**Background**

A toy brand that sells online wants a dancing, spinning toy robot for children from three years. It should look lively in a short video and keep working after delivery and rough play. Most returns of such toys follow from transit damage or from a child holding a moving limb.

**Goals**

- The robot stands on its feet, then spins on the spot with arms and legs raised, and stands up again unaided. It repeats this until switched off, in 8 s or less each time.
- It spins at 60 rpm or more.
- It plays music and flashes, and a lit ornament whirls on top of its head.
- A child may hold the body or turn any limb while it runs. Nothing may break, and the dance must recover by itself.

**Constraints**

- Volume: 200,000 a year.
- Factory cost: 5 US dollars at most, for a selling price near 20.
- Height: 220 mm at most. It must spin within a circle of 210 mm, and be no deeper than 90 mm front to back, for the carton.
- Mass: 360 g at most with cells.
- Supply: 4.5 V from AA (R6) cells, as in the rest of the range. The cells must be reachable only with a tool, and the fastener must stay attached.
- It is used indoors on smooth tables and floors, and must not tip over on a 5 degree slope.
- No moving limb may press on a finger with more than 10 N.
- It must survive a fall of 0.9 m onto a hard floor, and a 1 m drop in its carton.
- Standards: EN 71-1, EN IEC 62115 and ASTM F963.

---

**What the dance asks of the drive**

The robot must lift itself, and that sets the hardest load. I take 320 g with cells, so each leg carries 0.32 × 9.81 / 2 = 1.57 N. The spin must also stop harmlessly when a child grabs a hand, and each limb must give way when held. Overload protection therefore belongs in the drive from the start.

**Spinning on a pedestal, not on driven feet**

Driven wheels in the boots would need a motor in each, and wires that bend at the hips in every routine. I put a pedestal under the belly instead. The legs swing up until the robot sits on it, and one motor in the torso turns the body about it. No motor or wire enters a leg.

The pedestal stands on a rubber pad of 16 mm radius. At a friction of 0.8 it holds 3.1 N × 0.8 × 10.7 mm = 27 N mm, and I estimate 15 to run the body up. On a dusty floor with 0.5, only 17 remains.

The hips sit 33 mm up when seated. With the legs down by 72 degrees, the wheels in the heels put them at 53 mm, so the pedestal hangs 20 mm clear. It keeps turning in the air, which saves a clutch control. The free wheels let each boot roll inward by 33 mm as the body rises.

**One motor for spin and limbs**

A second motor for the limbs would need reversing and end switches. The cost limit favours a cam, which reverses the limbs while the motor runs one way. It moves a slider 8 mm up and down and dwells for 80 degrees at each end. Racks on the slider turn the hips by 72 degrees, and two pins turn the arms by 27.

The 130-size motor drives moulded gears: 79 to 1 to the spin and 612 to 1 to the cam. At 6,300 rpm under load that gives 80 rpm and a routine of 5.8 s.

- **Hips.** The wheels touch the floor 37 mm out from the hip, so lifting asks at most 1.57 × 37 = 58 N mm a leg. On the 6.4 mm sectors, both legs load the slider with 18 N.
- **Limb clutch.** Halfway through the stroke the slider needs 14 N at a cam lever of 8.7 mm. Through 62 to 12 teeth that is 24 N mm at the clutch; with friction I allow 40.
- **Motor, normal.** With 20 N mm allowed for the spin, 20 / 79 plus 40 / 118.5 is 0.59 mN m, or 1.0 at a train efficiency of 60%.
- **Motor, held.** With the spin clutch slipping at 45 N mm and the limb clutch at 120, it needs 2.6 mN m. At 6 V / 1,309 rad/s = 4.6 mN m per ampere, that is about 0.6 A plus idling current. The motor should keep turning, which is to be tested, and its built-in PTC covers a stall.

**Letting a child win**

A spring-loaded dog clutch on the spin shaft slips at about 45 N mm, or 0.5 N at a hand; under the toy's own weight the pad slides sooner, at 27. A second one ahead of the cam slips at about 120. Neither protects the limbs, because the cam locks the slider while it dwells. So each limb has its own click clutch: two beads in a springy acetal stirrup grip a hub with 16 flutes. The hips click at about 105 N mm, 1.8 times the lifting load, and the arms at 50. The next stroke runs a displaced limb against its stop and clicks it back into step. The limbs therefore need no timing at assembly either.

On a finger 12 mm from the hip, just outside the pelvis, the thigh presses with 105 / 12 = 8.8 N before it clicks over. While the wheels still bear on the floor, the robot's weight adds up to 58 / 12 = 4.8 N, which makes 13.6. Before release, the pelvis must be enlarged over most of the thigh, whose screws move out into the boot, to keep fingers 18 mm from the hip along the leg. There they meet at most (105 + 58) / 18 = 9.1 N, and that force must be measured. The model still has the smaller pelvis and the screws in the thigh. An arm presses with at most 50 / 9 = 5.6 N, just outside the shoulder ball. Walls shut the gears off behind the recess that takes the raised thigh.

**Fitting cells, gears and balance into the torso**

Three AA cells give 4.5 V. Set upright, they would need a bay 55 mm high and fill the strip where the switch, latch and door screw go. Laid across the back, they need 44.5 mm. Both motors stand forward of the spin axis to balance them. The torso is then 63 mm deep and the head 76.

The spin shaft is 3 mm steel in two moulded bearings, 25.5 mm between centres, and the body rests on its collar through a nylon washer. In class 10.9 it takes 940 MPa × 2.65 mm³ / 20.6 mm = 120 N sideways at the floor before it bends. A 0.9 m fall brings 2.8 J, which 120 N would need 24 mm to stop, so a landing on the pedestal's edge can bend it. The belly needs a stop ring that catches the pedestal first; the model has none yet.

**A propeller with its own small motor**

A shaft up through the neck would tie the head to the gear case and make both harder to assemble. A flat 300-size motor in the head needs only two wires. It drives the propeller through 10 to 40 teeth at about 800 rpm. Two bronze wipers on brass rings feed three lamps inside the blades.

**Materials and processes at 200,000 a year**

Most made pieces are injection moulded.

- **Shells** are ABS with 1.6 mm walls (1.4 at the shoulders), in halves that part on the middle plane. Colour comes from separate black trim, so nothing is painted.
- **Lenses, hands and propeller** are clear blue polycarbonate, for its toughness. Facets behind the lenses spread the light.
- **Gears, slider, levers and clips** are acetal, for low friction and for the spring in the stirrups. The propeller gear is nylon, because its rings are glued on.
- **Contacts** are stamped and nickel plated; the shaft and the clutch axle are cold headed.

Ears, hands, levers, clips, sectors and wheels serve both sides. Two toe moulds make all four toes, and one pinion fits both motors.

Motors, speaker, switch, lamps, pins and screws are bought. Of the 39 tapping screws, 37 are one size.

**Wires**

The leads of the supply, the main motor and the head meet at a board behind the chest lens. It blocks reversed cells and has a 0.75 A fuse, which must ride out up to 0.95 A, with short peaks of 1.1, while body, limbs and propeller are all held; that is to be tested. As it is 27% over the rating, the fuse's curve must allow it or a larger one go in. One plug takes the supply, one feeds the main motor and one sends six wires up the neck. The slide switch breaks the positive lead.

**Assembly and service**

The mechanism is built as a unit: slider, cam wheel and spindle go into the rear case, then the front case, the gears with the motor among them, the cover and the board. The rear torso takes the contacts and switch, then the legs on their posts, then the mechanism with six screws. The arms hook onto the slider's pins and stay in lugs while the torso is open. The head's neck goes into its seat from the front, the chest closes over it, and the shoulder shells follow. The torso's closing screws enter from behind. The user opens only the battery door, whose M2 screw is captive.

**Check against the brief**

- Routine in 8 s: 5.8 s calculated; to be tested with the chosen motor.
- Spin of 60 rpm: 80 calculated; to be tested.
- Music, flashing and whirling ornament: speaker, flashing eyes and propeller drive are provided; the boards' circuits aren't drawn yet and must be designed and tested.
- Height 220 mm: met, 199 mm standing.
- Circle 210 mm: met, 188 mm with the arms at their upper stops.
- Depth 90 mm: met, 79 mm over the turning propeller.
- Mass 360 g: 320 g estimated; to be weighed.
- 4.5 V from AA cells, tool access, captive fastener: met, with 3 × 1.5 V and an M2 screw held by its 1.5 mm waist in the tapped door.
- Slope of 5 degrees: estimated to tip backward at 10 on the pedestal and 8 on the boots; to be tested.
- Finger force 10 N: missed by calculation, with up to 13.6 N beside the hip while the legs carry the robot; 8.8 N once the wheels are off the floor. The pelvis must be enlarged as described.
- Held body and limbs, falls, carton drop and standards: to be tested, with the stop ring fitted.
- Cost of 5 US dollars: not shown; parts, moulds and assembly must be costed before release. The single main motor, the cam, the shared moulds and the unpainted shells serve it.

Besides the finger force and the shaft's bending in a fall, three weak spots remain. If the slider jams, the 12-tooth pinion that drives the cam wheel sees 120 / 3 = 40 N. By the factor for a standard tooth that is 40 / (4.1 × 0.5 × 0.245) = 80 MPa, above acetal's yield of about 65. The thickened tooth root should bring it to about 60, which is to be tested. With under a tenth in hand, the pinion must change to brass. The click torque depends on stirrup walls of 0.9 and 1 mm and will fall with wear; a life test must show the hips still above 58 N mm. And the pad must be clean to grip; if dust stops the spin, it needs a larger radius.

design.py (build123d, millimetres) builds the pieces and their assembly, and ends with product, the parts list, where each made piece names the folder of its shop programs. Its other words: bodies: what moves as one, the first standing still; joins: how the copies of a body hold; joints: a tree, each at 0 in the pose drawn; flexible: thin and springy; couples: gears, screws, belts and cables; followers: pushed along until they touch; cables: drawn only; order: each copy with the way it comes from, and how far; show: about six seconds of the product at work; pushed: stays until it is moved on; yearly: how many are made in a year; spec: the ratings, loads, sizes and flows of such a product; drives: what moves each axis. Part 1 of 3:

FILE: design.py
"""Dancing, spinning toy robot, sitting on its pedestal with arms and legs raised.

Pieces of the body are drawn as seen from the front: X across, Y up from the floor, Z forward from the seam of
the shells; UPRIGHT stands them in the product. Limbs are drawn about their pivots, on the robot's left (+X).
The pedestal and the propeller with its drive are drawn with Z up.
"""

from functools import cache
from math import acos, atan2, cos, degrees, hypot, pi, radians, sin, sqrt, tan

from build123d import *


UPRIGHT = Location(Plane.XZ)
FRONT, REAR = 1, -1
LEFT, RIGHT = 1, -1
ON_TOP, BELOW = (Align.CENTER, Align.CENTER, Align.MIN), (Align.CENTER, Align.CENTER, Align.MAX)
WALL = 1.6  # shells
RIB = 1.2  # ribs, case walls and screw tubes
PLATE = 1.4  # floors and flat plates
LINING = 0.5  # ribs and bosses run out this far under the skin
DRAFT, PIN_DRAFT, NOTCH_DRAFT = 1.0, 0.6, 3.0
GAP = 0.1  # between mouldings that lie in each other
LIP, LIP_INSET = 1.0, 0.85  # stepped seam of head and torso
LINE, LINE_DEPTH, PANEL_DEPTH = 0.6, 0.4, 0.3  # panel lines and sunk panels

# Tapping screws, 2.2 x 6.5, and 2.2 x 16 through the hip pivots
SCREW_D, SCREW_L, HIP_SCREW_L = 2.2, 6.5, 16
PILOT, CLEAR, BOSS, POCKET = 1.8, 2.5, 4.6, 4.8
CUP = 1.0  # a boss sits this deep in the screw tube that meets it
PIN_D, PIN_PRESS, PIN_SEAT, PIN_RUN = 2, 1.94, 2.04, 2.12  # ISO 2338 pins: pressed in acetal, captive in ABS, running

# Head
HEAD_Y = 124
HEAD_ROWS = [(0, 33.5, 38), (12, 32.5, 36.8), (24, 29.6, 33), (36, 24.4, 26.4), (47.5, 16.8, 17)]  # x, half height, half depth
NECK = (19.5, 16)  # half width, half depth
NECK_FLANGE, NECK_Y = (20.6, 18), (87.6, 89.7)  # under the torso's top wall
NECK_COLLAR = (20.8, 17.4)  # stands on that wall
EAR_X, EAR_END, EAR_SEAT_R, EAR_R = 47.5, 56, 15.2, 12.9
EAR_BRIM_X, EAR_BRIM_R = 44, 16.2
VISOR = [(0, 112.7), (15.5, 114.4), (34.4, 118.2), (35.2, 131.6), (24.8, 140), (21.6, 135.4), (11, 136.8), (0, 137.2)]  # left half
VISOR_PEGS = [(0, 140.4, 27.2), (0, 109.6, 28.6)]  # x, y, back of the lug
EYE, EYE_SEAT_Z = (15, 126), 25.5  # lamps behind the eyes
BROW = [(35, 147.4), (22, 141.4), (0, 143.2)]
NAPE = [(35, 147.4), (21, 138.6), (0, 140)]  # line across the back of the head
CHEEK_LINE, MOUTH = [(15.4, 115), (20.6, 96.2)], [(18.6, 103.4), (0, 99)]
CROWN_HALF, CROWN_CORNER = (20.4, 21), 5
CROWN_FEET, CROWN_REST_Y = (12, 20.5), 145
HEAD_SCREWS = [(38.7, 112, 6), (26.4, 145.3, 2)]  # x, y, z of the joint
GRILLE_Y, GRILLE_D, GRILLE_RINGS = 123, 2.1, [(5.7, 5), (11, 10)]  # radius and holes of each ring, at the back
SPEAKER_Z = -31.6

# Lenses
LENS, LENS_FLANGE = 2.9, 1.6
FACET, FACET_DEPTH = 5.6, 1.0
PEG_D, PEG_HEAD = 2, (3.4, 0.7)  # heat stakes

# Torso
TORSO_TOP = 91.5
TORSO_RIM = [(40, 37.5), (46, 38.3), (55, 38.2), (64, 37.5), (72, 36.3), (78, 34.3), (84, 31.4), (88, 29.2), (TORSO_TOP, 26.6)]  # y, half width
CHEST_DEPTHS = [31.2, 32.2, 32.6, 32.3, 31.2, 29.6, 27, 24.6, 22]
BELLY_ROWS = [(29.8, 28.5, 26), (34.5, 34, 29.2)]  # y, half width, depth
BACK_WIDTHS = [31.6, 32, 32, 31.8, 31.5, 31, 30.2, 27.8, 24.8]  # half widths of the flat back
SEAT_ROWS = [(25, 23.5, 20.5), (30, 29.5, 26), (35, 34.3, 30.2)]  # y, half width, half width of the back
BACK_Z, FLANK_Z = 30, 9
BACK_PROFILE = [(26.4, -2), (27, 21), (35, BACK_Z), (87, BACK_Z), (90.9, 19), (91.55, -2)]  # y, depth
HIP, HIP_SWING = (22.5, 33), 72  # the legs swing down by this angle
HIP_R, HIP_DEPTH = 12, 14.4
PELVIS_BULGE = (25, 13.5)  # radius, height
CROTCH_R, CROTCH_Y = 11.3, 17.8
CHEST_LENS = [(0, 50.4), (10, 50.6), (18.2, 51.4), (23.2, 56.6), (26.5, 62.2), (23, 70.2), (18, 77.4), (0, 78)]  # left half
CHEST_PEGS = [(0, 81.2, 23.4), (0, 47.4, 28.2)]  # x, y, back of the lug
BELLY_HOLE_Y, BELLY_HOLE_D, BELLY_HOLE_PITCH = 44, 5.4, 12
COLLAR_LINE, RIB_LINE = [(15.5, 90.4), (15.5, 88.2)], [(26, 62.6), (35.6, 65.6)]
SHOULDER = (34.7, 85)
SHOULDER_R, SHOULDER_LEAN = 9, 27
LEVER = 3  # thickness of the hip levers, and of the arm levers' eyes
SLOT = LEVER / 2 + 0.3  # half height of the slots that the hip levers swing in
HIP_POST_D, HIP_POST_Z, HIP_BOSS = 4.5, (-6.3, 3.5), 5.6  # pivots on the rear shell, and the bosses that meet them
SIDE_JOINT_Z = 4  # where bosses meet screw tubes
THIGH_RECESS = [(34.3, 34.6), (42, 34.6), (42, 49.6), (33.2, 43.6), (33.2, 38.6)]  # walled off; its sloping roof sheds a finger
SIDE_SCREWS = [(32.2, 50.6), (-32.2, 50.6), (31.8, 63.5)]  # the third on one side only

# Battery bay for three IEC R6 (AA) cells, 14.5 x 50.5 at most, with door, contacts and switch
BAY_X, BAY_Y, BAY_FLOOR = 27.6, (37.5, 82), -11
CELL_D, CELL_L, CELL_PITCH, CELL_Z = 14.3, 50.3, 14.8, -18.3
CELL_Y = [sum(BAY_Y) / 2 + k * CELL_PITCH for k in (-1, 0, 1)]
DOOR_X, DOOR_Y, DOOR_Z = 28.7, (36.2, 83.3), PLATE - BACK_Z
DOOR_TABS, DOOR_SCREW, LATCH_X, LATCH_Y = (11, 19), (-13.5, 33.4), (10.6, 17.6), 30.6
DOOR_EAR, DOOR_SINK = 3.3, 1.9  # half width of the screw's ear, and the depth of its well
DOOR_BEVEL = (3.5, 0.5)  # down both sides of the door: width, depth
CAPTIVE_D, CAPTIVE_L, CAPTIVE_THREAD, CAPTIVE_WAIST = 2, 8, 3, 1.5  # the door's M2 screw
INSERT_D, INSERT_L, DOOR_BOSS = 3, 4, 6.2
INSERT_Z = DOOR_SINK - BACK_Z + CAPTIVE_L - CAPTIVE_THREAD + INSERT_L
CONTACT, CONTACT_HEIGHT, CONTACT_WIDTH, CONTACT_CORNER, CONTACT_SLOT = 0.4, 13, 12.6, 0.8, 1.0
CONTACT_LIP, DIMPLE_D, DIMPLE_H = 0.9, 1.6, 1.1
TAG, TAG_X, TAG_EYE, TAG_HOLE, TAG_BEND = (2.4, 5), -4.3, 3.7, 1.1, 0.3
TAG_NECK = RIB + GAP - TAG_BEND  # straight, through the bay's floor
TAG_FOLD = TAG_NECK + (TAG_BEND + CONTACT / 2) * pi / 2  # where the folded end begins
CELL_SPRING = (4.6, 0.4, 2 * (BAY_X - CONTACT) - DIMPLE_H - CELL_L)  # outside, wire, fitted length
SWITCH_Y, SWITCH_Z, SWITCH_EARS, SWITCH_TRAVEL = 31.8, -20.8, 7.5, 3  # SS-12F15 pattern, holes 15 apart
SWITCH_BLOCK = (8.8, 27.4, 29.6)  # half width, lower edge, depth
SWITCH_HANDLE = 10  # stands 1.2 proud of the block

# Arms, about the shoulder
ARM_POSE = -17
UPPER_ARM = [(10.6, -4.8), (17, -6.5), (25.6, -6.6), (23.4, 10.8), (3.4, 12)]
FOREARM = [(27.2, -7.6), (35.5, -9.2), (44.4, -6.6), (46.5, 5), (37, 10.8), (24.2, 15)]
ELBOW = [(19, -4.8), (33, -4.8), (31, 9.4), (19, 9.4)]
UPPER_ARM_DEPTH, ELBOW_DEPTH, FOREARM_DEPTH = 8.4, 6.8, 9.4
ARM_PANELS = [[(13, -9), (22.2, -9), (20.6, 5.6), (10.8, 6.2), (12.6, 0.5)], [(30.8, -11), (39.4, -11), (41.4, 2.6), (30.8, 6.8)]]  # sunk, round the inner side
ARM_SCREW_RUN, FOREARM_SCREW, LIMB_JOINT_Z = 16.6, (36, 1.5), -LEVER / 2 - CUP
ARM_LEVER_HALF, ARM_LEVER_Z = 3.2, {FRONT: 3.7, REAR: 3.1}  # half width, and the depth to each side of the seam
ARM_SLOT = {way: deep + 0.2 for way, deep in ARM_LEVER_Z.items()}
SHOULDER_JOINT_Z = -ARM_SLOT[REAR] - PLATE
ARM_STEP_Z, CLIP_T, TRUNNION_D = -1.1, 1.8, 6.6  # the clip lies behind a step of the lever
WRIST = Pos(45.5, -0.8) * Rot(0, 0, -10)
WRIST_NECK, WRIST_FLANGE = (3.8, 4.4), (4.7, 3.4)  # half width, half depth
PALM = [(0.2, -5.6), (7.5, -5), (11.8, -2.6), (11.8, 5.3), (6, 6), (0.2, 5)]
FINGERS = [(9.2, -2.4), (14.6, -9.4), (19, -7.8), (15.1, 2.7), (9.2, 3.6)]
THUMB = [(1.2, -6.6), (8.6, -10.8), (10.6, -8.4), (7.4, -3), (1.2, -3)]
PALM_DEPTH, FINGER_DEPTH, THUMB_DEPTH, FINGER_PITCH, FINGER_SLIT, FINGER_WAY = 6.8, 6.2, 2.1, 3.3, 1.1, -58

# Legs, about the hip
THIGH = [(7, -12.9), (21, -12.2), (21.2, 9.6), (13.4, 11.9), (7, 7.6)]
BOOT = [(24.4, -11.6), (49.1, -22.4), (54.4, 3), (47, 18.8), (24.4, 10.6)]
TOE = [(53.3, -8), (60, 21.6), (54.4, 24.8), (45.6, 23.4), (35.4, 9), (40, -7)]
TOE_EDGE = [(39.8, 20), (42.6, 6), (48.6, -3.4), (60, -4.6), (66, 28), (41, 30)]  # where the toe meets the boot
THIGH_DEPTH, BOOT_DEPTH, TOE_DEPTH = 12, 19.4, 18.6
THIGH_FLAT = THIGH_RECESS[-1][0] + 0.5 - HIP[0]  # clears the wall of the recess
KNEE_X, KNEE_Y, KNEE_HALF = (21.4, 24.3), -0.9, (9.6, 10.4)
ANKLE, ANKLE_R, ANKLE_DOME = (42, 0.3), 8, (3.8, 2.2)
ANKLE_PEG, TOE_PEG, SHIN_PEG, DOWEL = (37.6, 1), (52, 15), (29.5, 0), 2.4
LEG_SCREWS = [(15.8, 6.3), (15.8, -7.4)]
HIP_LEVER_HALF = 3.6  # half width
WHEEL, WHEEL_R, WHEEL_Z, WHEEL_WIDTH, WHEEL_PIN = (42.3, -9.6), 10, 12.6, 3, 36  # two wheels on one pin in each heel
TREAD_GROOVES, TREAD_GROOVE = 48, 0.5

# Pedestal and spin shaft
PAD_T, PAD_R, PEDESTAL_R, PEDESTAL_RIM, PEDESTAL_TOP = 1, 16, 16.3, 3.6, (6.5, 16.3)
PEDESTAL_NECK = (5.6, 17.4)  # diameter, top
SHAFT_D, SHAFT_Z, COLLAR_Z, COLLAR_D = 3, (6, 50), (44.5, 45.5), 5.6
WASHER = 0.5

# Gear train, module 0.5 with a last pair of 0.6: 79 to 1 from the motor to the spin, 612 to 1 to the cam
MODULE, SHIFT, BACKLASH = 0.5, 0.3, 0.06
MOTOR_TEETH, MOTOR_CROWN_TEETH, PINION_TEETH, WHEEL_TEETH = 10, 32, 12, 40
SPIN_MODULE, SPIN_CROWN_TEETH, SPIN_TEETH, CAM_TEETH = 0.6, 30, 20, 62
STAGE = MODULE * (PINION_TEETH + WHEEL_TEETH) / 2
CROWN_AXLE, CAM_AXLE = (0, 44.5), (0, 67)
MOTOR_AXLE = (-STAGE * cos(radians(5)), CROWN_AXLE[1] + STAGE * sin(radians(5)))
TO_CLUTCH, TO_CAM, AXLE_SPAN = MODULE * WHEEL_TEETH, MODULE * (PINION_TEETH + CAM_TEETH) / 2, CAM_AXLE[1] - CROWN_AXLE[1]
CLUTCH_RISE = (TO_CLUTCH**2 - TO_CAM**2 + AXLE_SPAN**2) / (2 * AXLE_SPAN)
CLUTCH_AXLE = (sqrt(TO_CLUTCH**2 - CLUTCH_RISE**2), CROWN_AXLE[1] + CLUTCH_RISE)
LOW_FACE, STEP_FACE, FACE, HUB_D = 2.3, 1.4, 1.8, 4.2  # of the wheels
HUB_GATE, WEB_GATE, GATE_WELL = 1.75, 4, 0.5  # radii of the pin gates, and how deep they are sunk where another piece runs close
GEAR_PIN, GEAR_PIN_Z, CAM_PIN = 20, 4.7, 12
LOW_WHEEL_Z, MIDDLE_WHEEL_Z, TOP_WHEEL_Z = 7.3, 9.9, 20
CROWN_WEB_Z, CROWN_HUB_Z, STEP_PINION_Z, MOTOR_CROWN_Z = 7.1, 6.85, 7.2, 17
MOTOR_Y, MOTOR_Z = MOTOR_AXLE[1] + 12.5, 14.8  # front face and axis of the 130 can
PINION_L, PINION_SEAT = 5, 2.6  # the motor pinion, and its distance from the can
DOG_R, DOG_TEETH, DOG_H = (2.8, 4.8), 6, 0.6
SPIN_DOG_Z, SPIN_GEAR_Z = (28.5, 32), (33.7, 36.9)
CLUTCH_COLLAR_Z, CLUTCH_END_Z = (14.1, 14.9), 17
SPIN_SPRING = (5.2, 0.55, COLLAR_Z[0] - SPIN_GEAR_Z[1])  # outside, wire, fitted length
LIMB_SPRING = (4.6, 0.55, CLUTCH_COLLAR_Z[0] - LOW_WHEEL_Z - LOW_FACE)

# Cam, slider and limb roots
RACK_MODULE, SECTOR_TEETH = 0.8, 16
SECTOR_R = RACK_MODULE * SECTOR_TEETH / 2
STROKE = SECTOR_R * radians(HIP_SWING)
CAM_LOW, CAM_CORNER, CAM_PLAY = 4.5, 1.2, 0.12
CAM_HIGH = CAM_LOW + STROKE
SLIDER_Z, CAM_GEAR_Z = (-6.2, -3.2), (-2.9, 1.2)
YOKE_X, YOKE_BAR, RACK_BACK, RACK_Y = 19.4, 3, 12.6, (23.2, 38)
ARM_PIN, ARM_PIN_D, FORK_HALF = (20, 75.2), 3, (3.4, 2.8)  # half widths of the fork at its root and its tip
FORK_RUN, FORK_DROP = SHOULDER[0] - ARM_PIN[0], SHOULDER[1] - ARM_PIN[1]
FORK_ANGLE = degrees(atan2(FORK_DROP, FORK_RUN))
ARM_SWING = FORK_ANGLE - degrees(atan2(FORK_DROP - STROKE, FORK_RUN))  # 27 degrees: 157 wide over the lowered hands
OVERTRAVEL = 3  # degrees from the end of an arm's swing to its stop

# Click clutch of each limb: two beads in a springy stirrup sit in the flutes of a hub
FLUTES, CLICK_R, CLICK_PLAY = SECTOR_TEETH, 3.8, 0.13  # a flute to each tooth, so that a leg needs no timing
FLUTE_R, FLUTE_DEPTH, BEAD_R = 0.6, 0.35, 0.56
STIRRUP_WALL, HIP_STIRRUP_WALL, STIRRUP_SLIT, STIRRUP_L = 1, 0.9, 7.5, 9
HIP_CLICK_Z = (-LEVER / 2, HIP_POST_Z[1] - 0.2)
ARM_LEVER_WAY = FORK_ANGLE - 2 * 360 / FLUTES  # two flutes from the line of the fork

# Mechanism case and cover plate
CASE_BACK, CASE_FRONT = (-7.8, -6.4), (3.7, 5.1)
CASE_Y, BEARING_Y, BEARING_L = (27, 84.6), (20.5, COLLAR_Z[1] + WASHER), 3
PLATE_SCREWS = [(9.4, 30.6), (-9.4, 30.6), (22.5, 70), (-27.4, 60)]
MOUNT_SCREWS = [(side * x, y) for x, y in [(6.6, 24.3), (27.6, 44.8), (28, 71.5)] for side in (LEFT, RIGHT)]
PLATE_TOP, CLUTCH_TOP, WHEEL_ROOM, STRAP_Y = 22.5, 15.2, 11, 73
CLUTCH_ROOM, PINION_ROOM = WHEEL_ROOM + 2 * SHIFT * MODULE, 4.2  # radii round the clutch wheel, whose teeth are shifted outward, and its pinion
BOARD, BOARD_Z, BOARD_T, BOARD_SCREWS = (-0.5, 22.5, 57.6, 82), 17.8, 1.0, [(3, 78.4), (18.4, 78.4)]
POWER_PLUG_Y, MOTOR_PLUG_Y, HEAD_PLUG_X, PLUG_Z = 62.6, 70.6, 10.7, BOARD_Z + BOARD_T + 1.5

# Propeller, about the seam of its halves
PROPELLER_Z, BLADE_X, BLADE_HALF, BLADE_T, BLADE_WALL = 166, 39.5, 6, 2.3, 1.2
DOME_R, DOME_TOP, BELLY_DEPTH = 10.6, 12.4, 4.5
NUB_R, NUB_H, DOME_BLEND, LAMP_BEAD_R = 3.6, 0.8, 2.6, 1.7
STUB_Y, STUB_HALF, STUB_Z, LOBE_Y, LOBE_D = 19, 6.8, (3.4, 6.8), 10.8, 7.2  # cross arms and screw lobes
STEM_D, STEM_SEAT, STEM_BORE, STEM_SLOT = 7, (6.6, 6), 4, 1.8
BLADE_LAMPS = [26.5, 33.5, -33]
STRIP, STRIP_T, STRIP_Z, STRIP_PEGS, STRIP_PADS = (73, 7), 0.8, 0.2, 20, 1.8

# Propeller drive
FRAME_Z, FRAME_POSTS = (136.6, 138), 17
HEAD_MOTOR_Y, HEAD_MOTOR_SCREWS = -MODULE * (MOTOR_TEETH + WHEEL_TEETH) / 2, 8.5
PROPELLER_GEAR_Z, PIVOT_D, PIVOT_SEAT = (142, 144), 3, 140
RING, RING_T, RING_TAG = (11, 16), 0.3, (4.2, 0.8)  # the solder tag: its inner end and half width
STEM_END = PROPELLER_GEAR_Z[1] + RING_T
CROSS_PIN, CROSS_PIN_Z = 10, STEM_END + 2.3  # ISO 8752 2 x 10
MOTOR_PAD = 0.6  # so that the M2 x 4 screws go 2 deep into the motor
STEM_BEARING_Z = STEM_END + STEM_SEAT[1] + 0.3
WIPER, WIPER_T, WIPER_RISE, WIPER_ROOT = (14, 6.8), 0.2, 2.2, 3.6
WIPER_BEND, WIPER_RADIUS, WIPER_FOOT, WIPER_LEAF, WIPER_TAG = 12, 1, 5, 1.6, 5.5
WIPER_LENGTH = (WIPER_RISE - WIPER_RADIUS * (1 - cos(radians(WIPER_BEND)))) / sin(radians(WIPER_BEND))

# Loudspeaker, as sold
SPEAKER_D = 28  # outside diameter
SPEAKER_H = 5  # depth over all
SPEAKER_RIM = 2  # width of the gasket on the rim
SPEAKER_RIM_H = 0.6  # gasket thickness
SPEAKER_TRAY = 2.6  # basket depth, rim to floor
SPEAKER_FLOOR = 22  # diameter of the basket's floor
SPEAKER_CUP = 13.5  # magnet cup diameter
SPEAKER_VENT = 2.2  # vents in the floor


# ---------------------------------------------------------------- forms that many pieces share


def slope(angle):
    return tan(radians(angle))


def around(centre, radius, angle):
    return centre[0] + radius * cos(radians(angle)), centre[1] + radius * sin(radians(angle))


def pair(x, y):
    return [(x, y), (-x, y)]


def symmetric(half):
    """The whole outline of a left half that starts and ends on the middle line."""
    return [*half, *((-x, y) for x, y in half[-2:0:-1])]


def each(value, count):
    return list(value) if isinstance(value, (list, tuple)) else [value] * count


def inset(points, by):
    """An anticlockwise polygon with each side moved inward."""
    count = len(points)
    sides = []
    for k, shift in enumerate(each(by, count)):
        (x0, y0), (x1, y1) = points[k], points[(k + 1) % count]
        length = hypot(x1 - x0, y1 - y0)
        a, b = (y0 - y1) / length, (x1 - x0) / length
        sides.append((a, b, a * x0 + b * y0 + shift))
    return [((c * e - b * f) / (a * e - b * d), (a * f - c * d) / (a * e - b * d)) for (a, b, c), (d, e, f) in zip(sides[-1:] + sides, sides)]


def rounded(points, radii, z=0):
    """The wire of a polygon with round corners at height z."""
    corners = [Vector(*p, z) for p in points]
    arcs = []
    for k, radius in enumerate(each(radii, len(corners))):
        here = corners[k]
        back, on = corners[k - 1] - here, corners[(k + 1) % len(corners)] - here
        reach = min(radius / slope(back.get_angle(on) / 2), 0.48 * back.length, 0.48 * on.length)
        arcs.append(Edge.make_tangent_arc(here + back.normalized() * reach, -back, here + on.normalized() * reach))
    return Wire([edge for arc, after in zip(arcs, arcs[1:] + arcs) for edge in (arc, Edge.make_line(arc @ 1, after @ 0))])


def stadium(start, end, r, z=0):
    """The wire of a slot with round ends at height z."""
    way = degrees(atan2(end[1] - start[1], end[0] - start[0]))
    a, b = (Edge.make_three_point_arc(*((*around(at, r, way + turn + k), z) for k in (-90, 0, 90))) for at, turn in ((end, 0), (start, 180)))
    return Wire([a, Edge.make_line(a @ 1, b @ 0), b, Edge.make_line(b @ 1, a @ 0)])


def prism(points, root, tip, draft=DRAFT, corner=0):
    """A polygon, given at the tip, that widens toward its root."""
    grow = abs(tip - root) * slope(draft)
    levels = [(inset(points, -grow), root, grow), (points, tip, 0)]
    if corner:
        return Solid.make_loft([rounded(p, [r + more for r in each(corner, len(p))], z) for p, z, more in levels], ruled=True)
    return Solid.make_loft([Wire.make_polygon([(*q, z) for q in p]) for p, z, _ in levels], ruled=True)


def oblong(x0, x1, y0, y1):
    (x0, x1), (y0, y1) = sorted((x0, x1)), sorted((y0, y1))
    return [(x0, y0), (x1, y0), (x1, y1), (x0, y1)]


def slab(x0, x1, y0, y1, root, tip, draft=DRAFT, corner=0):
    return prism(oblong(x0, x1, y0, y1), root, tip, draft, corner)


def block(x0, x1, y0, y1, z0, z1):
    return Solid.make_box(abs(x1 - x0), abs(y1 - y0), abs(z1 - z0), Plane((min(x0, x1), min(y0, y1), min(z0, z1))))


def post(at, root, tip, d, draft=PIN_DRAFT):
    """A boss or a core pin along Z, d across at its tip."""
    base, length = Plane((*at, root), x_dir=(1, 0, 0), z_dir=(0, 0, tip - root)), abs(tip - root)
    return Solid.make_cone(d / 2 + length * slope(draft), d / 2, length, base) if draft else Solid.make_cylinder(d / 2, length, base)


def rod(start, end, d):
    start, end = Vector(start), Vector(end)
    return Solid.make_cylinder(d / 2, (end - start).length, Plane(start, z_dir=end - start))


def turned(profile):
    """A solid about Z from its half section of (radius, z)."""
    return Solid.revolve(Face(Wire.make_polygon([(r, 0, z) for r, z in profile])), 360, Axis.Z)


def facing(solid, way):
    return solid if way == FRONT else solid.mirror(Plane.XY)


def united(first, *others):
    return first.fuse(*others).solid()


def pad(points, depth, rounds, corners, t=0):
    """Half of a cushion on a polygon: its sides curve in by rounds to a flat top. t gives the room inside a wall."""
    count, sections = len(points), []
    for step in range(7):
        turn = radians(step * 14.5)
        z = (depth - t) * sin(turn) / sin(radians(87))
        ins = [t + z * slope(2) + max(r - t / 2, r / 3) * (1 - cos(turn)) for r in each(rounds, count)]
        radii = [max(r - (ins[k] + ins[k - 1]) / 2, min(r, 1.5) - t / 2) for k, r in enumerate(each(corners, count))]
        sections.append(rounded(inset(points, ins), radii, z))
    return Solid.make_loft(sections)


def arch(middle, across, crown, fullness=2.0):
    """Half of a superellipse on the seam, leaning in by the draft."""
    middle, across, crown = Vector(middle), Vector(across), Vector(crown)
    lean = crown.length * slope(2) / across.length
    points = []
    for k in range(13):
        c, s = cos(k * pi / 12), sin(k * pi / 12)
        reach = (abs(c) ** fullness + abs(s) ** fullness) ** (-1 / fullness)
        points.append(middle + across * (c * reach * (1 - lean * s * reach)) + crown * (s * reach))
    ends = [crown - across * lean, -crown - across * lean]
    return Wire([Edge.make_spline(points, ends), Edge.make_line(points[-1], points[0])])


def thinned(rows, t):
    """Rows of (place, size, size) inside a wall of t, which is measured square to the surface."""
    near = [(rows[max(k - 1, 0)], rows[min(k + 1, len(rows) - 1)]) for k in range(len(rows))]
    return [(row[0], *(row[i] - t * hypot(1, (b[i] - a[i]) / (b[0] - a[0])) for i in (1, 2))) for row, (a, b) in zip(rows, near)]


def lining(skin, way):
    """The room that ribs and bosses may fill: all under the skin, and all beyond the seam."""
    return united(skin(way, LINING), block(-90, 90, -60, 190, 0, -way * 45))


def seam(solid):
    return solid.faces().filter_by(Plane.XY).sort_by(lambda face: abs(face.center().Z))[0]


def lip(skin):
    return Solid.extrude(seam(skin(REAR, LIP_INSET)).cut(seam(skin(REAR, WALL))).face(), (0, 0, LIP))


def rebate(skin):
    return Solid.extrude(seam(skin(FRONT, LIP_INSET - 1.5 * GAP)), (0, 0, LIP + GAP))


def panel_lines(paths, skin, way):
    """Shallow grooves in a skin, along wires drawn on the seam."""
    walls = [Solid.extrude(Face(path.offset_2d(LINE / 2)), (0, 0, way * 45)) for path in paths]
    return [groove for wall in walls for groove in wall.cut(skin(way, LINE_DEPTH)).solids()]


def screw_boss(at, joint, root):
    return post(at, root, joint, BOSS)


def pilot(at, mouth, bottom):
    return post(at, mouth, bottom, PILOT - 2 * abs(bottom - mouth) * slope(PIN_DRAFT))


def screw_tube(at, joint, root):
    return post(at, root, joint + CUP, POCKET + 2 * RIB, DRAFT)


def screw_pocket(at, joint, root, t=0):
    """The well that a screw is driven down, from the rear."""
    return post(at, root, joint - PLATE + t, POCKET + 2 * t, DRAFT)


def screw_way(at, joint, root):
    return [screw_pocket(at, joint, root), post(at, joint + 1, joint - 2, CLEAR, 0), post(at, joint + CUP + 0.01, joint, BOSS + 2 * GAP, 5)]


def under(skin, at, way=FRONT):
    """Where a line along Z leaves a skin."""
    point, normal = max(skin.find_intersection_points(Axis((*at, 0), (0, 0, way))), key=lambda hit: way * hit[0].Z)
    return point, normal


def toothed(teeth, module, shift=0):
    """An involute gear of 20 degrees with round roots and a tooth on +X."""
    pitch = module * teeth / 2
    base, root, tip = pitch * cos(radians(20)), pitch + module * (shift - 1.25), pitch + module * (shift + 1)
    thick = module * (pi / 2 + 2 * shift * slope(20)) - BACKLASH * module / MODULE

    def half(r):
        angle = acos(min(base / r, 1))
        return degrees(thick / (2 * pitch) + slope(20) - radians(20) - tan(angle) + angle)

    foot = root + 0.3 * module
    low = max(foot, base)
    flank = [low, (2 * low + tip) / 3, tip]
    edges = []
    for k in range(teeth):
        middle, after = k * 360 / teeth, (k + 1) * 360 / teeth
        up, down = ([around((0, 0), r, middle + side * half(r)) for r in flank] for side in (-1, 1))
        feet = [around((0, 0), foot, middle + side * half(low)) for side in (-1, 1)]
        edges += [Edge.make_line(feet[0], up[0])] if low > foot else []
        edges += [Edge.make_three_point_arc(*up), Edge.make_line(up[2], down[2]), Edge.make_three_point_arc(*down[::-1])]
        edges += [Edge.make_line(down[0], feet[1])] if low > foot else []
        edges.append(Edge.make_three_point_arc(feet[1], around((0, 0), root, (middle + after) / 2), around((0, 0), foot, after - half(low))))
    return Face(Wire(edges))


def spur(teeth, shift, z0, z1, module=MODULE):
    return Solid.extrude(Pos(0, 0, z0) * toothed(teeth, module, shift), (0, 0, z1 - z0))


def crown_ring(teeth, mate, shift, axis_z, web_z, module=MODULE):
    """Face teeth that point to -Z, for a spur pinion whose axis lies at axis_z. The flanks open toward the rim."""
    pitch, mate_r = module * teeth / 2, module * mate / 2
    tip, root = mate_r + module * (shift - 0.9), mate_r + module * (shift + 1.25)
    inner, outer, sections = pitch - 0.15, pitch + 1, []
    for r in (inner, pitch + 0.4, outer):
        angle, rolling = acos(cos(radians(20)) * pitch / r), mate_r * r / pitch
        gap = 2 * rolling * ((pi / 2 + 2 * shift * slope(20)) / mate + slope(20) - radians(20) - tan(angle) + angle)
        middle = (2 * pi * r / teeth - gap) / 2 - BACKLASH
        top = max(tip, rolling - (middle - 0.1) / tan(angle))
        corners = [(middle + (level - rolling) * tan(angle), axis_z + level) for level in (top, root)]
        sections.append(Wire.make_polygon([(r, y, z) for y, z in [*corners, *((-y, z) for y, z in corners[::-1])]]))
    tooth = Solid.make_loft(sections, ruled=True)
    ring = turned([(inner - 0.15, axis_z + root), (outer + 0.05, axis_z + root), (outer + 0.05, web_z), (inner - 0.15, web_z)])
    return [ring, *(tooth.rotate(Axis.Z, k * 360 / teeth) for k in range(teeth))]


def fluted_hub(z0, z1):
    with BuildSketch(Plane.XY.offset(z0)) as section:
        Circle(CLICK_R)
        with PolarLocations(CLICK_R - FLUTE_DEPTH + FLUTE_R, FLUTES):
            Circle(FLUTE_R, mode=Mode.SUBTRACT)
    return Solid.extrude(section.sketch.face(), (0, 0, z1 - z0))


def stirrup_outline(wall):
    """Round about the hub, and square toward +X, where its lever or fork goes on."""
    r = CLICK_R + CLICK_PLAY + wall
    with BuildSketch() as outline:
        Circle(r)
        Rectangle(STIRRUP_L, 2 * r, align=(Align.MIN, Align.CENTER))
        fillet(outline.vertices().group_by(Axis.X)[-1], 1.5)
    return outline.sketch.face()


def stirrup_window(z0, z1):
    """Room for the hub, with the two beads, and the slits that free the stirrup's sides."""
    r = CLICK_R + CLICK_PLAY
    with BuildSketch(Plane.XY.offset(z0)) as room:
        Circle(r)
        with Locations((STIRRUP_SLIT / 2 - 0.25, 0)):
            with GridLocations(0, 2 * r - 1, 1, 2):
                SlotOverall(STIRRUP_SLIT + 0.5, 1)
        with PolarLocations(CLICK_R - FLUTE_DEPTH + FLUTE_R, 2, 90):
            Circle(BEAD_R, mode=Mode.SUBTRACT)
    return Solid.extrude(room.sketch.faces().sort_by(SortBy.AREA)[-1], (0, 0, z1 - z0))


def dog_teeth(root, way, phase):
    """Ramped teeth of a slip clutch, on a face at root."""
    lean, sections = DOG_H * slope(30) / 2, []
    for r in (DOG_R[0], DOG_R[1] - 0.35):
        half = r * slope(90 / DOG_TEETH) - 0.02
        sections.append(Wire.make_polygon([(r, -half - lean, root), (r, half + lean, root), (r, half - lean, root + way * DOG_H), (r, lean - half, root + way * DOG_H)]))
    tooth = Solid.make_loft(sections, ruled=True)
    return [tooth.rotate(Axis.Z, (k + phase) * 360 / DOG_TEETH) for k in range(DOG_TEETH)]


def bore(d, z0, z1, lead=0.3):
    """A through bore with a lead-in at both ends."""
    r = d / 2
    return turned([(0, z0), (r + lead, z0), (r, z0 + lead), (r, z1 - lead), (r + lead, z1), (0, z1)])


def socket(at, mouth, bottom, d, lead=0.3):
    """A blind bore with a lead-in."""
    r, step = d / 2, lead if bottom > mouth else -lead
    return Pos(*at) * turned([(0, mouth), (r + lead, mouth), (r, mouth + step), (r, bottom), (0, bottom)])


def gate_well(radius, face):
    return post((radius, 0), face, face - GATE_WELL, 1.8, 10)


def coil(outside, wire, length):
    return turned([(outside / 2 - wire, 0), (outside / 2, 0), (outside / 2, length), (outside / 2 - wire, length)])


# ---------------------------------------------------------------- skins: t = 0 is the outside, t = WALL the room inside


@cache
def skull(t=0):
    rows = thinned([*((-x, h, d) for x, h, d in HEAD_ROWS[:0:-1]), *HEAD_ROWS], t)
    x, high, deep = rows[-1]
    rows[0], rows[-1] = (t - x, high + t * 0.8, deep + t * 0.95), (x - t, high + t * 0.8, deep + t * 0.95)
    return Solid.make_loft([arch((x, HEAD_Y, 0), (0, high, 0), (-x / EAR_X * 0.3, 0, deep)) for x, high, deep in rows])


def oval(y0, y1, half, lean=(0, 0)):
    """Half of an oval column along Y; lean tilts its two ends."""
    return Solid.make_loft([arch((0, y, 0), (half[0], 0, 0), (0, tilt * half[1], half[1]), 2.4) for y, tilt in zip((y0, y1), lean)])


@cache
def head_skin(way, t=0):
    neck = oval(NECK_Y[0] + 1 - t * 3, 102, [size - t for size in NECK])
    return facing(united(skull(t), neck), way)


@cache
def chest(t=0):
    rows = thinned([*BELLY_ROWS, *((y, w, d) for (y, w), d in zip(TORSO_RIM, CHEST_DEPTHS))], t)
    first, last = rows[0], rows[-1]
    rows[0] = (first[0] + t, first[1] + t * 1.2, first[2] + t * 0.75)
    rows[-1] = (last[0] - t, last[1] + t * 0.75, last[2] + t * 0.75)
    solid = Solid.make_loft([arch((0, y, 0), (w, 0, 0), (0, (60 - y) / 55, d), 2.8) for y, w, d in rows])
    if t == 0:
        ends = [edge for edge in solid.edges() if edge.center().Z > 15 and abs(edge.center().X) < 1]
        solid = solid.fillet(2.5, ends)
    return solid


def back(t):
    rows = thinned([*SEAT_ROWS, *((y, w, b) for (y, w), b in zip(TORSO_RIM, BACK_WIDTHS)), (94, 24.2, 22)], t)
    sections = []
    for y, wide, flat in rows:
        flank = wide - FLANK_Z * slope(2)
        half = [(wide, 0), (flank, FLANK_Z), (flat - (flank - flat) / 7, BACK_Z + 3)]
        sections.append(Wire.make_polygon([(x, y, z) for x, z in [*half, *((-x, z) for x, z in half[::-1])]]))
    profile = rounded(inset([(y, z) for y, z in BACK_PROFILE[::-1]], [t, t, t, t, t, 0]), [0.5, 5 - t, 3 - t, 2.2 - t, 2.2 - t, 0.5])
    return Solid.make_loft(sections).intersect(Solid.extrude(Face(Plane.YZ.offset(-45) * profile), (90, 0, 0))).solid()


def pelvis(t):
    x, y = HIP
    hips = Solid.make_loft([stadium((-x, y), (x, y), HIP_R - t - z * slope(DRAFT), z) for z in (0, HIP_DEPTH - t)], ruled=True)
    hips = hips.fillet(2.2 - t, hips.faces().sort_by(Axis.Z)[-1].edges())
    reach, high = (size - t for size in PELVIS_BULGE)
    bowl = Face(Wire([
        Edge.make_ellipse(reach, high, Plane((0, y, 0)), 270, 360),
        Edge.make_line((reach, y, 0), (0, y + 4, 0)),
        Edge.make_line((0, y + 4, 0), (0, y - high, 0)),
    ]))
    crotch = Solid.make_loft([arch((0, level, 0), (CROTCH_R - t, 0, 0), (0, 0.3, CROTCH_R - t)) for level in (CROTCH_Y + t, y - 5)])
    return hips, Solid.revolve(bowl, 180, Axis((0, 0, 0), (0, -1, 0))), crotch


@cache
def torso_skin(way, t=0):
    if way == FRONT:
        return united(chest(t), *pelvis(t))
    x, y, deep = SWITCH_BLOCK
    return facing(united(back(t), *pelvis(t), slab(t - x, x - t, y + t, 40, 15, deep - t)), way)


def shoulder_ball(t=0):
    """Half of the ball with the collar that flares onto the torso, about the pivot."""
    r = SHOULDER_R - t
    waist = around((0, 0), r, 80)
    outline = Wire([
        Edge.make_three_point_arc((r, 0), around((0, 0), r, 40), waist),
        *Wire.make_polygon([waist, (-9, r + 2.6), (-9, 0), (r, 0)], close=False).edges(),
    ])
    return Solid.revolve(Face(outline), 180, Axis.X).rotate(Axis.Z, SHOULDER_LEAN)


@cache
def arm_skin(way, t=0):
    upper = pad(UPPER_ARM, UPPER_ARM_DEPTH, [2.4, 2.6, 0.9, 4, 0.6], [1.6, 10, 3, 2, 1.4], t)
    elbow = pad(ELBOW, ELBOW_DEPTH, [2.5, 0.5, 3, 0.5], 1.6, t)
    forearm = pad(FOREARM, FOREARM_DEPTH, [3, 3, 1, 3.6, 4, 1], [2.4, 14, 2, 2, 30, 2.4], t)
    cup = post((0, 0), 12, -1, 2 * (SHOULDER_R + 0.5 + t), DRAFT)
    return facing(united(upper, elbow, forearm).cut(cup).solid(), way)


def knee_band(x0, x1, t):
    """A length of the knee's section; t = 0 is the outside of the trim."""
    high, deep = (size - t for size in KNEE_HALF)
    top = high - deep * slope(2)
    section = Face(rounded([(KNEE_Y - high, -6), (KNEE_Y + high, -6), (KNEE_Y + top, deep), (KNEE_Y - top, deep)], [0.5, 0.5, 5 - t, 5 - t]))
    return Solid.extrude(Plane.YZ.offset(x0) * section, (x1 - x0, 0, 0)).split(Plane.XY).solid()


@cache
def leg_skin(way, t=0):
    thigh = pad(THIGH, THIGH_DEPTH, [2.4, 0.7, 2.4, 2.4, 0.5], [1.6, 2, 2, 3, 1.6], t)
    socket = Rot(0, 0, HIP_SWING) * slab(-30, HIP_R + 0.5 + t, -HIP_R - 0.5 - t, 14 + t, 14, -1, corner=[1, HIP_R + 0.5 + t, 1, 1])
    flat = slab(0, THIGH_FLAT + t, 0, 20, 14, -1)
    boot = pad(BOOT, BOOT_DEPTH, [2.4, 2, 1, 6.5, 8], [2, 9.4, 3, 3, 2], t)
    return facing(united(thigh.cut(socket, flat).solid(), knee_band(18, 31, RIB + t), boot), way)


@cache
def toe_skin(way, t=0):
    return facing(pad(TOE, TOE_DEPTH, [0.8, 4.5, 6, 3.6, 1, 1], [1.6, 2, 8, 5, 3, 3], t), way)


# ---------------------------------------------------------------- head


def head_screws():
    return [(at, joint) for x, y, joint in HEAD_SCREWS for at in pair(x, y)]


def crown_seat(way, grow=0):
    """Half of the opening for the crown insert."""
    x, z = (size + grow for size in CROWN_HALF)
    seat = slab(-x, x, 138, 159, -way * 2, way * z, 4)
    return seat.fillet(CROWN_CORNER + grow, seat.faces().sort_by(Axis.Z)[-(way > 0)].edges().filter_by(Axis.Y))


def head_notches(way):
    ears = [rod((side * 42, HEAD_Y, 0), (side * 50, HEAD_Y, 0), 2 * EAR_SEAT_R) for side in (LEFT, RIGHT)]
    return [crown_seat(way), *ears]


def head_shell(way, fittings):
    """The wall with the flange and the collar that grip the torso between them, the stops for the ears and the rests for the crown."""
    with BuildPart() as shell:
        add(head_skin(way))
        add(facing(oval(*NECK_Y, NECK_FLANGE, (0.02, -0.02)), way))
        add(facing(oval(TORSO_TOP + 0.01, TORSO_TOP + 4, NECK_COLLAR, (0.011, 0)), way))
        add(head_skin(way, WALL), mode=Mode.SUBTRACT)
        ribs = []
        for side in (LEFT, RIGHT):
            ribs.append(slab(side * (EAR_BRIM_X - 0.2 - RIB), side * (EAR_BRIM_X - 0.2), HEAD_Y - 4, HEAD_Y + 4, way * 24, way * 13, PIN_DRAFT))
            ribs.append(slab(side * CROWN_FEET[0] - 0.5, side * CROWN_FEET[0] + 0.5, CROWN_REST_Y - 3.5, CROWN_REST_Y - 0.04, way * 33, way * 18, PIN_DRAFT))
        add(Compound([*ribs, *fittings]) & lining(head_skin, way))
    return shell.part


def window(outline, grow=0):
    return prism(inset(symmetric(outline), -grow), 42, 12, PIN_DRAFT, 0.6 + max(grow, 0))


def stakes(pegs, staked):
    """Pegs for a lens, as moulded or with their heads formed."""
    d, high = PEG_HEAD
    spare = high * (d / PEG_D) ** 2
    shanks = [post((x, y), 40, z if staked else z - spare, PEG_D, 0) for x, y, z in pegs]
    return [united(shank, post((x, y), z, z - high, d, 0)) for shank, (x, y, z) in zip(shanks, pegs)] if staked else shanks


def swept_line(corner, knee, middle):
    """A panel line across the head: straight at both sides, an arc between."""
    (a, b), (c, d) = pair(*corner), pair(*knee)
    return Wire([Edge.make_line(a, c), Edge.make_three_point_arc(c, middle, d), Edge.make_line(d, b)])


@cache
def make_head_front(staked=True):
    bosses = [screw_boss(at, joint, 30) for at, joint in head_screws()]
    lines = [swept_line(*BROW), Wire([Edge.make_three_point_arc(MOUTH[0], MOUTH[1], pair(*MOUTH[0])[1])])]
    lines += [Wire([Edge.make_line(*((side * x, y) for x, y in CHEEK_LINE))]) for side in (LEFT, RIGHT)]
    with BuildPart() as shell:
        add(head_shell(FRONT, [*bosses, *stakes(VISOR_PEGS, staked)]))
        add(rebate(head_skin), mode=Mode.SUBTRACT)
        add([window(VISOR), *head_notches(FRONT)], mode=Mode.SUBTRACT)
        add([pilot(at, joint, under(skull(WALL), at)[0].Z - 1) for at, joint in head_screws()], mode=Mode.SUBTRACT)
        for groove in panel_lines(lines, head_skin, FRONT):
            add(groove, mode=Mode.SUBTRACT)
    return shell.part


@cache
def make_head_rear():
    at, r = (0, GRILLE_Y), SPEAKER_D / 2
    lean = 7 * slope(DRAFT)
    seat = Pos(*at) * turned([(r - 1.5 - lean, -39), (r + 1.4 + lean, -39), (r + 1.4, SPEAKER_Z + 2), (r + 0.3, SPEAKER_Z + 2), (r + 0.15, SPEAKER_Z), (r - 1.5, SPEAKER_Z)])
    with BuildPart() as shell:
        add(head_shell(REAR, [seat, *(screw_tube(at, joint, -30) for at, joint in head_screws())]))
        add(lip(head_skin) - block(-30, 30, 80, 96, -1, 2))
        add(head_notches(REAR), mode=Mode.SUBTRACT)
        add([hole for at, joint in head_screws() for hole in screw_way(at, joint, -32)], mode=Mode.SUBTRACT)
        add(panel_lines([swept_line(*NAPE)], head_skin, REAR), mode=Mode.SUBTRACT)
        with BuildSketch(Plane.XY.offset(SPEAKER_Z)):
            with Locations(at):
                Circle(GRILLE_D / 2)
                for radius, holes in GRILLE_RINGS:
                    with PolarLocations(radius, holes, 90):
                        Circle(GRILLE_D / 2)
        extrude(amount=-8, mode=Mode.SUBTRACT)
    return shell.part


def encloses(points, x, y):
    return sum((y0 > y) != (y1 > y) and x < x0 + (y - y0) * (x1 - x0) / (y1 - y0) for (x0, y0), (x1, y1) in zip(points, points[1:] + points[:1])) % 2


def facets(skin, outline, clear_of=()):
    """Diamond dimples in the back of a lens."""
    field, middle, half = symmetric(outline), (outline[0][1] + outline[-1][1]) / 2, FACET / 2
    reach = (half - 0.25) / sqrt(2) * (FACET_DEPTH + 0.5) / FACET_DEPTH
    dimple = Solid.make_loft([Wire.make_polygon([(x, y, -0.5) for x, y in oblong(-reach, reach, -reach, reach)]), Vertex(0, 0, FACET_DEPTH)], ruled=True)
    dimple = dimple.intersect(block(-half / sqrt(2) + 0.1, half / sqrt(2) - 0.1, -half / sqrt(2) + 0.1, half / sqrt(2) - 0.1, -1, 2)).solid().rotate(Axis.Z, 45)
    spots = [(i * half, middle + j * half) for i in range(-12, 13) for j in range(-5, 6) if (i + j) % 2 == 0]
    spots = [(x, y) for x, y in spots if all(encloses(field, *around((x, y), half - 1, a)) for a in (0, 90, 180, 270))]
    hits = [under(skin(LENS), at) for at in spots if all(hypot(at[0] - x, at[1] - y) > 6 for x, y in clear_of)]
    return [Plane(point, x_dir=(normal.Z, 0, -normal.X), z_dir=normal) * dimple for point, normal in hits]


def lens(skin, outline, pegs, clear_of=()):
    """A pane flush with the skin, on a flange that lies behind the wall and has lugs for the stakes."""
    with BuildPart() as pane:
        add(window(outline, LENS_FLANGE) & skin(WALL + 0.03))
        add(prism(inset(symmetric(outline), 2 * GAP), 12, 42, 0, 0.5) & skin(0))
        add(skin(LENS), mode=Mode.SUBTRACT)
        add(facets(skin, outline, [*clear_of, *(peg[:2] for peg in pegs)]), mode=Mode.SUBTRACT)
        add(Compound([post((x, y), 40, z, BOSS, DRAFT) for x, y, z in pegs]) & skin(WALL + 0.06))
        add([post((x, y), 40, z, PEG_D + 2 * GAP, 0) for x, y, z in pegs], mode=Mode.SUBTRACT)
    return pane.part


@cache
def make_visor():
    with BuildPart() as visor:
        add(lens(skull, VISOR, VISOR_PEGS, pair(*EYE)))
        add(Compound([post(at, 40, EYE_SEAT_Z, 7.4, DRAFT) for at in pair(*EYE)]) & skull(1))
        with Locations(*[(*at, EYE_SEAT_Z) for at in pair(*EYE)]):  # sockets for 5 mm lamps
            add(turned([(0, 0), (2.8, 0), (2.58, 0.3), (2.52, 6.5), (1.8, 7.8), (0, 7.8)]), mode=Mode.SUBTRACT)
    return visor.part


def make_ear_cap():
    base, end = EAR_X - EAR_BRIM_X, EAR_END - EAR_BRIM_X
    neck = EAR_SEAT_R - 0.15
    with BuildPart() as cap:
        with BuildSketch(Plane.XZ) as section:
            with BuildLine():
                Polyline((EAR_R, end - 0.6), (neck - 0.7, base + 1.4), (neck, base), (neck + 0.05, RIB), (EAR_BRIM_R, RIB), (EAR_BRIM_R, 0),
                         (neck - WALL + 0.1, 0), (neck - WALL, base - 0.5), (EAR_R - WALL + 0.2, end - 0.5 - WALL), (0, end - WALL), (0, end))
                TangentArc((0, end), (EAR_R, end - 0.6), tangent=(1, 0))
            make_face()
            fillet(section.vertices().sort_by_distance((EAR_R, end - 0.6))[0], 0.8)
        revolve(axis=Axis.Z)
    return cap.part


def scalp(t):
    """The top of the head, with Z up."""
    return UPRIGHT * united(skull(t), facing(skull(t), REAR))


def crown_plan(grow):
    x, y = (size + grow for size in CROWN_HALF)
    wide = x + y * slope(4)
    return Solid.extrude(Face(rounded([(x, -y), (wide, 0), (x, y), (-x, y), (-wide, 0), (-x, -y)], [CROWN_CORNER + grow, 20, CROWN_CORNER + grow] * 2, 140)), (0, 0, 20))


def stem_bearing():
    return post((0, 0), 170, STEM_BEARING_Z, STEM_D + 0.15)


def wiper_guides(side, root, tip):
    """Two posts beside a wiper's tag keep it from turning."""
    return [post((side * (WIPER[0] + 3.6), side * WIPER[1] + k * (WIPER_LEAF / 2 + 0.85)), root, tip, 1.5) for k in (-1, 1)]


@cache
def make_crown_insert():
    wiper = (-WIPER[0], -WIPER[1])
    wiper_seat = STEM_END + WIPER_RISE + WIPER_T
    with BuildPart() as crown:
        add(crown_plan(LENS_FLANGE) & scalp(WALL + GAP))
        add(crown_plan(-2 * GAP) & scalp(0))
        add(scalp(LENS), mode=Mode.SUBTRACT)
        fittings = [post((0, 0), 160, STEM_BEARING_Z, STEM_D + 3), post(wiper, 160, wiper_seat, BOSS), *wiper_guides(RIGHT, 160, wiper_seat - 0.6)]
        fittings += [post(at, 160, FRAME_Z[1], BOSS) for at in pair(FRAME_POSTS, 0)]
        fittings += [post(at, 160, CROWN_REST_Y, 2.4) for side in (FRONT, REAR) for at in pair(CROWN_FEET[0], side * CROWN_FEET[1])]
        add(Compound(fittings) & scalp(LENS - 0.6))
        add(stem_bearing(), mode=Mode.SUBTRACT)
        add([pilot(wiper, wiper_seat, 153.8), *(pilot(at, FRAME_Z[1], 152) for at in pair(FRAME_POSTS, 0))], mode=Mode.SUBTRACT)
    return crown.part


# ---------------------------------------------------------------- propeller and its drive


def blade(t=0):
    """One half of the long blade, from the seam up."""
    x, y = BLADE_X - t, BLADE_HALF - t
    bar = prism([(-x, 0.6 - y), (0, -y - 0.6), (x, 0.6 - y), (x, y - 0.6), (0, y + 0.6), (-x, y - 0.6)], 0, BLADE_T - t, 3, [4.4 - t, 50, 4.4 - t] * 2)
    return bar if t else bar.fillet(1.2, bar.faces().sort_by(Axis.Z)[-1].edges())


def dome(t=0):
    r, top = DOME_R - t, DOME_TOP - t
    waist = (r - 0.3, 0, top - r + 0.5)
    outline = [Edge.make_line((0, 0, 0), (r, 0, 0)), Edge.make_line((r, 0, 0), waist), Edge.make_tangent_arc((0, 0, top), (1, 0, 0), waist), Edge.make_line((0, 0, top), (0, 0, 0))]
    return Solid.revolve(Face(Wire(outline)), 360, Axis.Z)


def dome_blend():
    """Sweeps from the dome down onto both blades."""
    r, z = DOME_R - 0.7, BLADE_T - GAP
    sweep = Edge.make_tangent_arc((r + DOME_BLEND + 1.4, 0, z), (-1, 0, 0.05), (r, 0, z + DOME_BLEND))
    skirt = Face(Wire([sweep, *Wire.make_polygon([sweep @ 1, (r - 1, 0, z), sweep @ 0], close=False).edges()]))
    return Solid.revolve(skirt, 360, Axis.Z) & slab(-20, 20, 1.2 - BLADE_HALF, BLADE_HALF - 1.2, 0, 6, 5)


def lobes():
    return [(0, LOBE_Y), (0, -LOBE_Y)]


def under_stubs(top):
    half = STUB_HALF + 0.2 + (STUB_Z[0] - top) * slope(NOTCH_DRAFT)
    return slab(-half, half, -STUB_Y - 1, STUB_Y + 1, -1, top, NOTCH_DRAFT)

@cache
def make_propeller_top():
    stubs = slab(-STUB_HALF, STUB_HALF, -STUB_Y, STUB_Y, *STUB_Z, 2, STUB_HALF - 0.6)
    with BuildPart() as top:
        add([blade(), dome(), stubs.fillet(2, stubs.faces().sort_by(Axis.Z)[-1].edges())])
        add(dome_blend())
        with Locations((0, 0, DOME_TOP + NUB_H)):
            Sphere(NUB_R, arc_size1=20, align=BELOW)
        add(slab(WALL - STUB_HALF, STUB_HALF - WALL, WALL - STUB_Y, STUB_Y - WALL, STUB_Z[0], STUB_Z[1] - WALL, 2, STUB_HALF - 2) - dome(-0.3), mode=Mode.SUBTRACT)
        add(post((0, 0), STUB_Z[1] - 1, 0, 2 * DOME_R + 0.1) & under_stubs(STUB_Z[1] - 1.3))
        add([blade(BLADE_WALL), dome(WALL)], mode=Mode.SUBTRACT)
        add([post(at, STUB_Z[1] - 1, 0, LOBE_D - 1.8) for at in lobes()])
        add(Compound([post(at, 12, STUB_Z[1] - 1, LOBE_D - 1.6) for at in lobes()]) & dome(0.8))
        add([pilot(at, 0, SCREW_L - PLATE + 0.6) for at in lobes()], mode=Mode.SUBTRACT)
    return top.part


def propeller_tray(t=0):
    """The underside of the blades, thickening toward the hub."""
    belly = Solid.make_loft([rounded(oblong(t - x, x - t, t - y, y - t), 2 - t, z) for x, y, z in [(31, 4.9, t - BLADE_T + 0.3), (9, 4.7, t - BELLY_DEPTH + 0.3)]], ruled=True)
    hub = post((0, 0), 0, t - BELLY_DEPTH, 2 * (DOME_R - 0.3 - t), 3)
    hub = hub.fillet(2 - t, hub.edges().sort_by(Axis.Z)[:1])
    return united(facing(blade(t), REAR), hub, belly)


def stem_bore():
    """Tapers faster where the slot crosses it."""
    end, r = STEM_END - PROPELLER_Z, STEM_BORE / 2
    seat = STEM_SEAT[1]
    return turned([(0, 1), (r - (end + seat) * slope(PIN_DRAFT), 1), (r, end + seat), (r - seat * slope(NOTCH_DRAFT), end), (0, end)])


def cross_hole(d, origin=0, reach=6):
    return rod((0, -6, CROSS_PIN_Z - origin), (0, reach, CROSS_PIN_Z - origin), d)


@cache
def make_propeller_base():
    seat_d, seat = STEM_SEAT
    end = STEM_END - PROPELLER_Z
    with BuildPart() as base:
        add(propeller_tray())
        with Locations(*[(x, 0, 0.4 - BLADE_T) for x in BLADE_LAMPS]):  # a bead under each lamp
            Sphere(LAMP_BEAD_R, arc_size2=0, align=BELOW)
        add([post((0, 0), -2, end + seat, STEM_D - 0.1), post((0, 0), end + seat, end, seat_d)])
        add(propeller_tray(BLADE_WALL), mode=Mode.SUBTRACT)
        add([post(at, 0, -BELLY_DEPTH, LOBE_D) for at in lobes()])
        rests = [slab(x - 0.75, x + 0.75, -4, 4, -BELLY_DEPTH, STRIP_Z) for x in (STRIP_PEGS, -STRIP_PEGS)]
        add(Compound(rests) & united(propeller_tray(LINING), block(-40, 40, -10, 10, 0, 2)))
        add([post(at, STRIP_Z, STRIP_Z + STRIP_T, 1.4, 0) for at in pair(STRIP_PEGS, 0)])
        add(stem_bore(), mode=Mode.SUBTRACT)
        add(slab(-5, 5, -STEM_SLOT / 2, STEM_SLOT / 2, end, end + seat - 0.5), mode=Mode.SUBTRACT)  # for the key and the wires
        add(cross_hole(PIN_D + 0.2, PROPELLER_Z), mode=Mode.SUBTRACT)
        add([hole for at in lobes() for hole in (screw_pocket(at, 0, -6), post(at, 1, -2, CLEAR, 0))], mode=Mode.SUBTRACT)
    return base.part


def make_blade_board():
    with BuildPart() as board:
        with BuildSketch():
            RectangleRounded(*STRIP, 1.5)
            with GridLocations(2 * STRIP_PEGS, 0, 2, 1):
                Circle(0.8, mode=Mode.SUBTRACT)
        extrude(amount=STRIP_T)
    return board.part


def make_propeller_gear():
    low, high = PROPELLER_GEAR_Z
    seat_d, seat = STEM_SEAT
    with BuildPart() as gear:
        add(spur(WHEEL_TEETH, -SHIFT, low, high))
        add(post((0, 0), low - RING_T, STEM_END, RING[0] - 0.1, 0))  # centres the slip rings
        add([post((0, 0), STEM_END, STEM_END + seat, CROSS_PIN), post((0, 0), low, PIVOT_SEAT, 4.2, 2), post((0, 0), PIVOT_SEAT, FRAME_Z[0] + 0.2, PIVOT_D - 0.1)])
        add([post((0, 0), STEM_END + seat, STEM_END, seat_d + GAP), post((0, 0), STEM_END, low - 1, 2), cross_hole(PIN_D)], mode=Mode.SUBTRACT)
        add(post((0, 0), STEM_END + seat, STEM_END + seat - 0.4, seat_d + GAP, 45), mode=Mode.SUBTRACT)  # lead-in
        add(slab(2.2, 4, 0.05 - STEM_SLOT / 2, STEM_SLOT / 2 - 0.05, STEM_END, STEM_END + seat - 1.5))  # key
        add([slab(-5.3, -2, -1.1, 1.1, STEM_END + seat, STEM_END), post((-3, 0), STEM_END, low - 1, 1.4, 0)], mode=Mode.SUBTRACT)  # way for the wires
        tag, half = RING_TAG[0] - 0.15, RING_TAG[1] + GAP
        add([block(-6, -tag, -half, half, *levels) for levels in ((low - RING_T, low), (high, STEM_END))], mode=Mode.SUBTRACT)  # the rings' tags key them
    return gear.part


def make_slip_ring():
    with BuildPart() as ring:
        with BuildSketch():
            Circle(RING[1] / 2)
            Circle(RING[0] / 2, mode=Mode.SUBTRACT)
            with Locations((-RING_TAG[0], 0)):
                Rectangle(2, 2 * RING_TAG[1], align=(Align.MAX, Align.CENTER))
        extrude(amount=RING_T)
    return ring.part


def wiper_outline(tip):
    """A foot for the screw, a solder tag behind it and the leaf in front, with the radius of each corner."""
    foot, leaf = WIPER_FOOT / 2, WIPER_LEAF / 2
    half = [(-WIPER_TAG, -leaf, 0.3), (-foot, -leaf, 0.3), (-foot, -foot, 0.8), (foot, -foot, 0.8), (foot, -leaf, 0.3), (tip, -leaf, 0)]
    corners = [*half, *((x, -y, r) for x, y, r in half[::-1])]
    return [corner[:2] for corner in corners], [corner[2] for corner in corners]


def make_wiper():
    corners, radii = wiper_outline(WIPER_ROOT)
    with BuildPart() as wiper:
        with BuildSketch() as flat:
            Polygon(*corners, align=None)
            for corner, radius in zip(corners, radii):
                if radius:
                    fillet(flat.vertices().sort_by_distance(corner)[0], radius)
            Circle(CLEAR / 2, mode=Mode.SUBTRACT)
        extrude(amount=WIPER_T)
        revolve(wiper.faces().sort_by(Axis.X)[-1], Axis((WIPER_ROOT, 0, WIPER_RADIUS + WIPER_T), (0, -1, 0)), WIPER_BEND)
        extrude(wiper.faces().sort_by(Axis.X)[-1], WIPER_LENGTH)
    return wiper.part


def make_propeller_frame():
    low, high = FRAME_Z
    wiper_seat = PROPELLER_GEAR_Z[0] - RING_T - WIPER_RISE - WIPER_T
    with BuildPart() as frame:
        with BuildSketch(Plane.XY.offset(low)):
            add(Face(rounded([(-11.5, -19), (11.5, -19), (21.4, -2), (19, 11), (-19, 11), (-21.4, -2)], 3)))
        extrude(amount=high - low)
        add([post((0, 0), high, PIVOT_SEAT, 5.6), post(WIPER, high, wiper_seat, BOSS), post(WIPER, low, wiper_seat - SCREW_L, BOSS)])
        add([*wiper_guides(LEFT, high, wiper_seat + 0.8), *(post(at, high, high + MOTOR_PAD, BOSS) for at in pair(HEAD_MOTOR_SCREWS, HEAD_MOTOR_Y))])
        add([post(at, high, high + CUP, BOSS + 2.4) for at in pair(FRAME_POSTS, 0)])
        add([post(at, high + CUP, high, BOSS + 2 * GAP, 5) for at in pair(FRAME_POSTS, 0)], mode=Mode.SUBTRACT)
        add([bore(PIVOT_D + 0.2, low, PIVOT_SEAT), pilot(WIPER, wiper_seat, wiper_seat - SCREW_L)], mode=Mode.SUBTRACT)
        with Locations(*pair(FRAME_POSTS, 0)):
            Hole(CLEAR / 2, 200)
        with Locations((0, HEAD_MOTOR_Y)):  # the 300 motor's boss and its M2 screws
            Hole(3.3, 200)
            with GridLocations(2 * HEAD_MOTOR_SCREWS, 0, 2, 1):
                Hole(1.1, 200)
    return frame.part


# ---------------------------------------------------------------- torso


def sided(shape, side):
    return shape if side == LEFT else shape.mirror(Plane.YZ)


def both_sides(*shapes):
    return [sided(shape, side) for shape in shapes for side in (LEFT, RIGHT)]
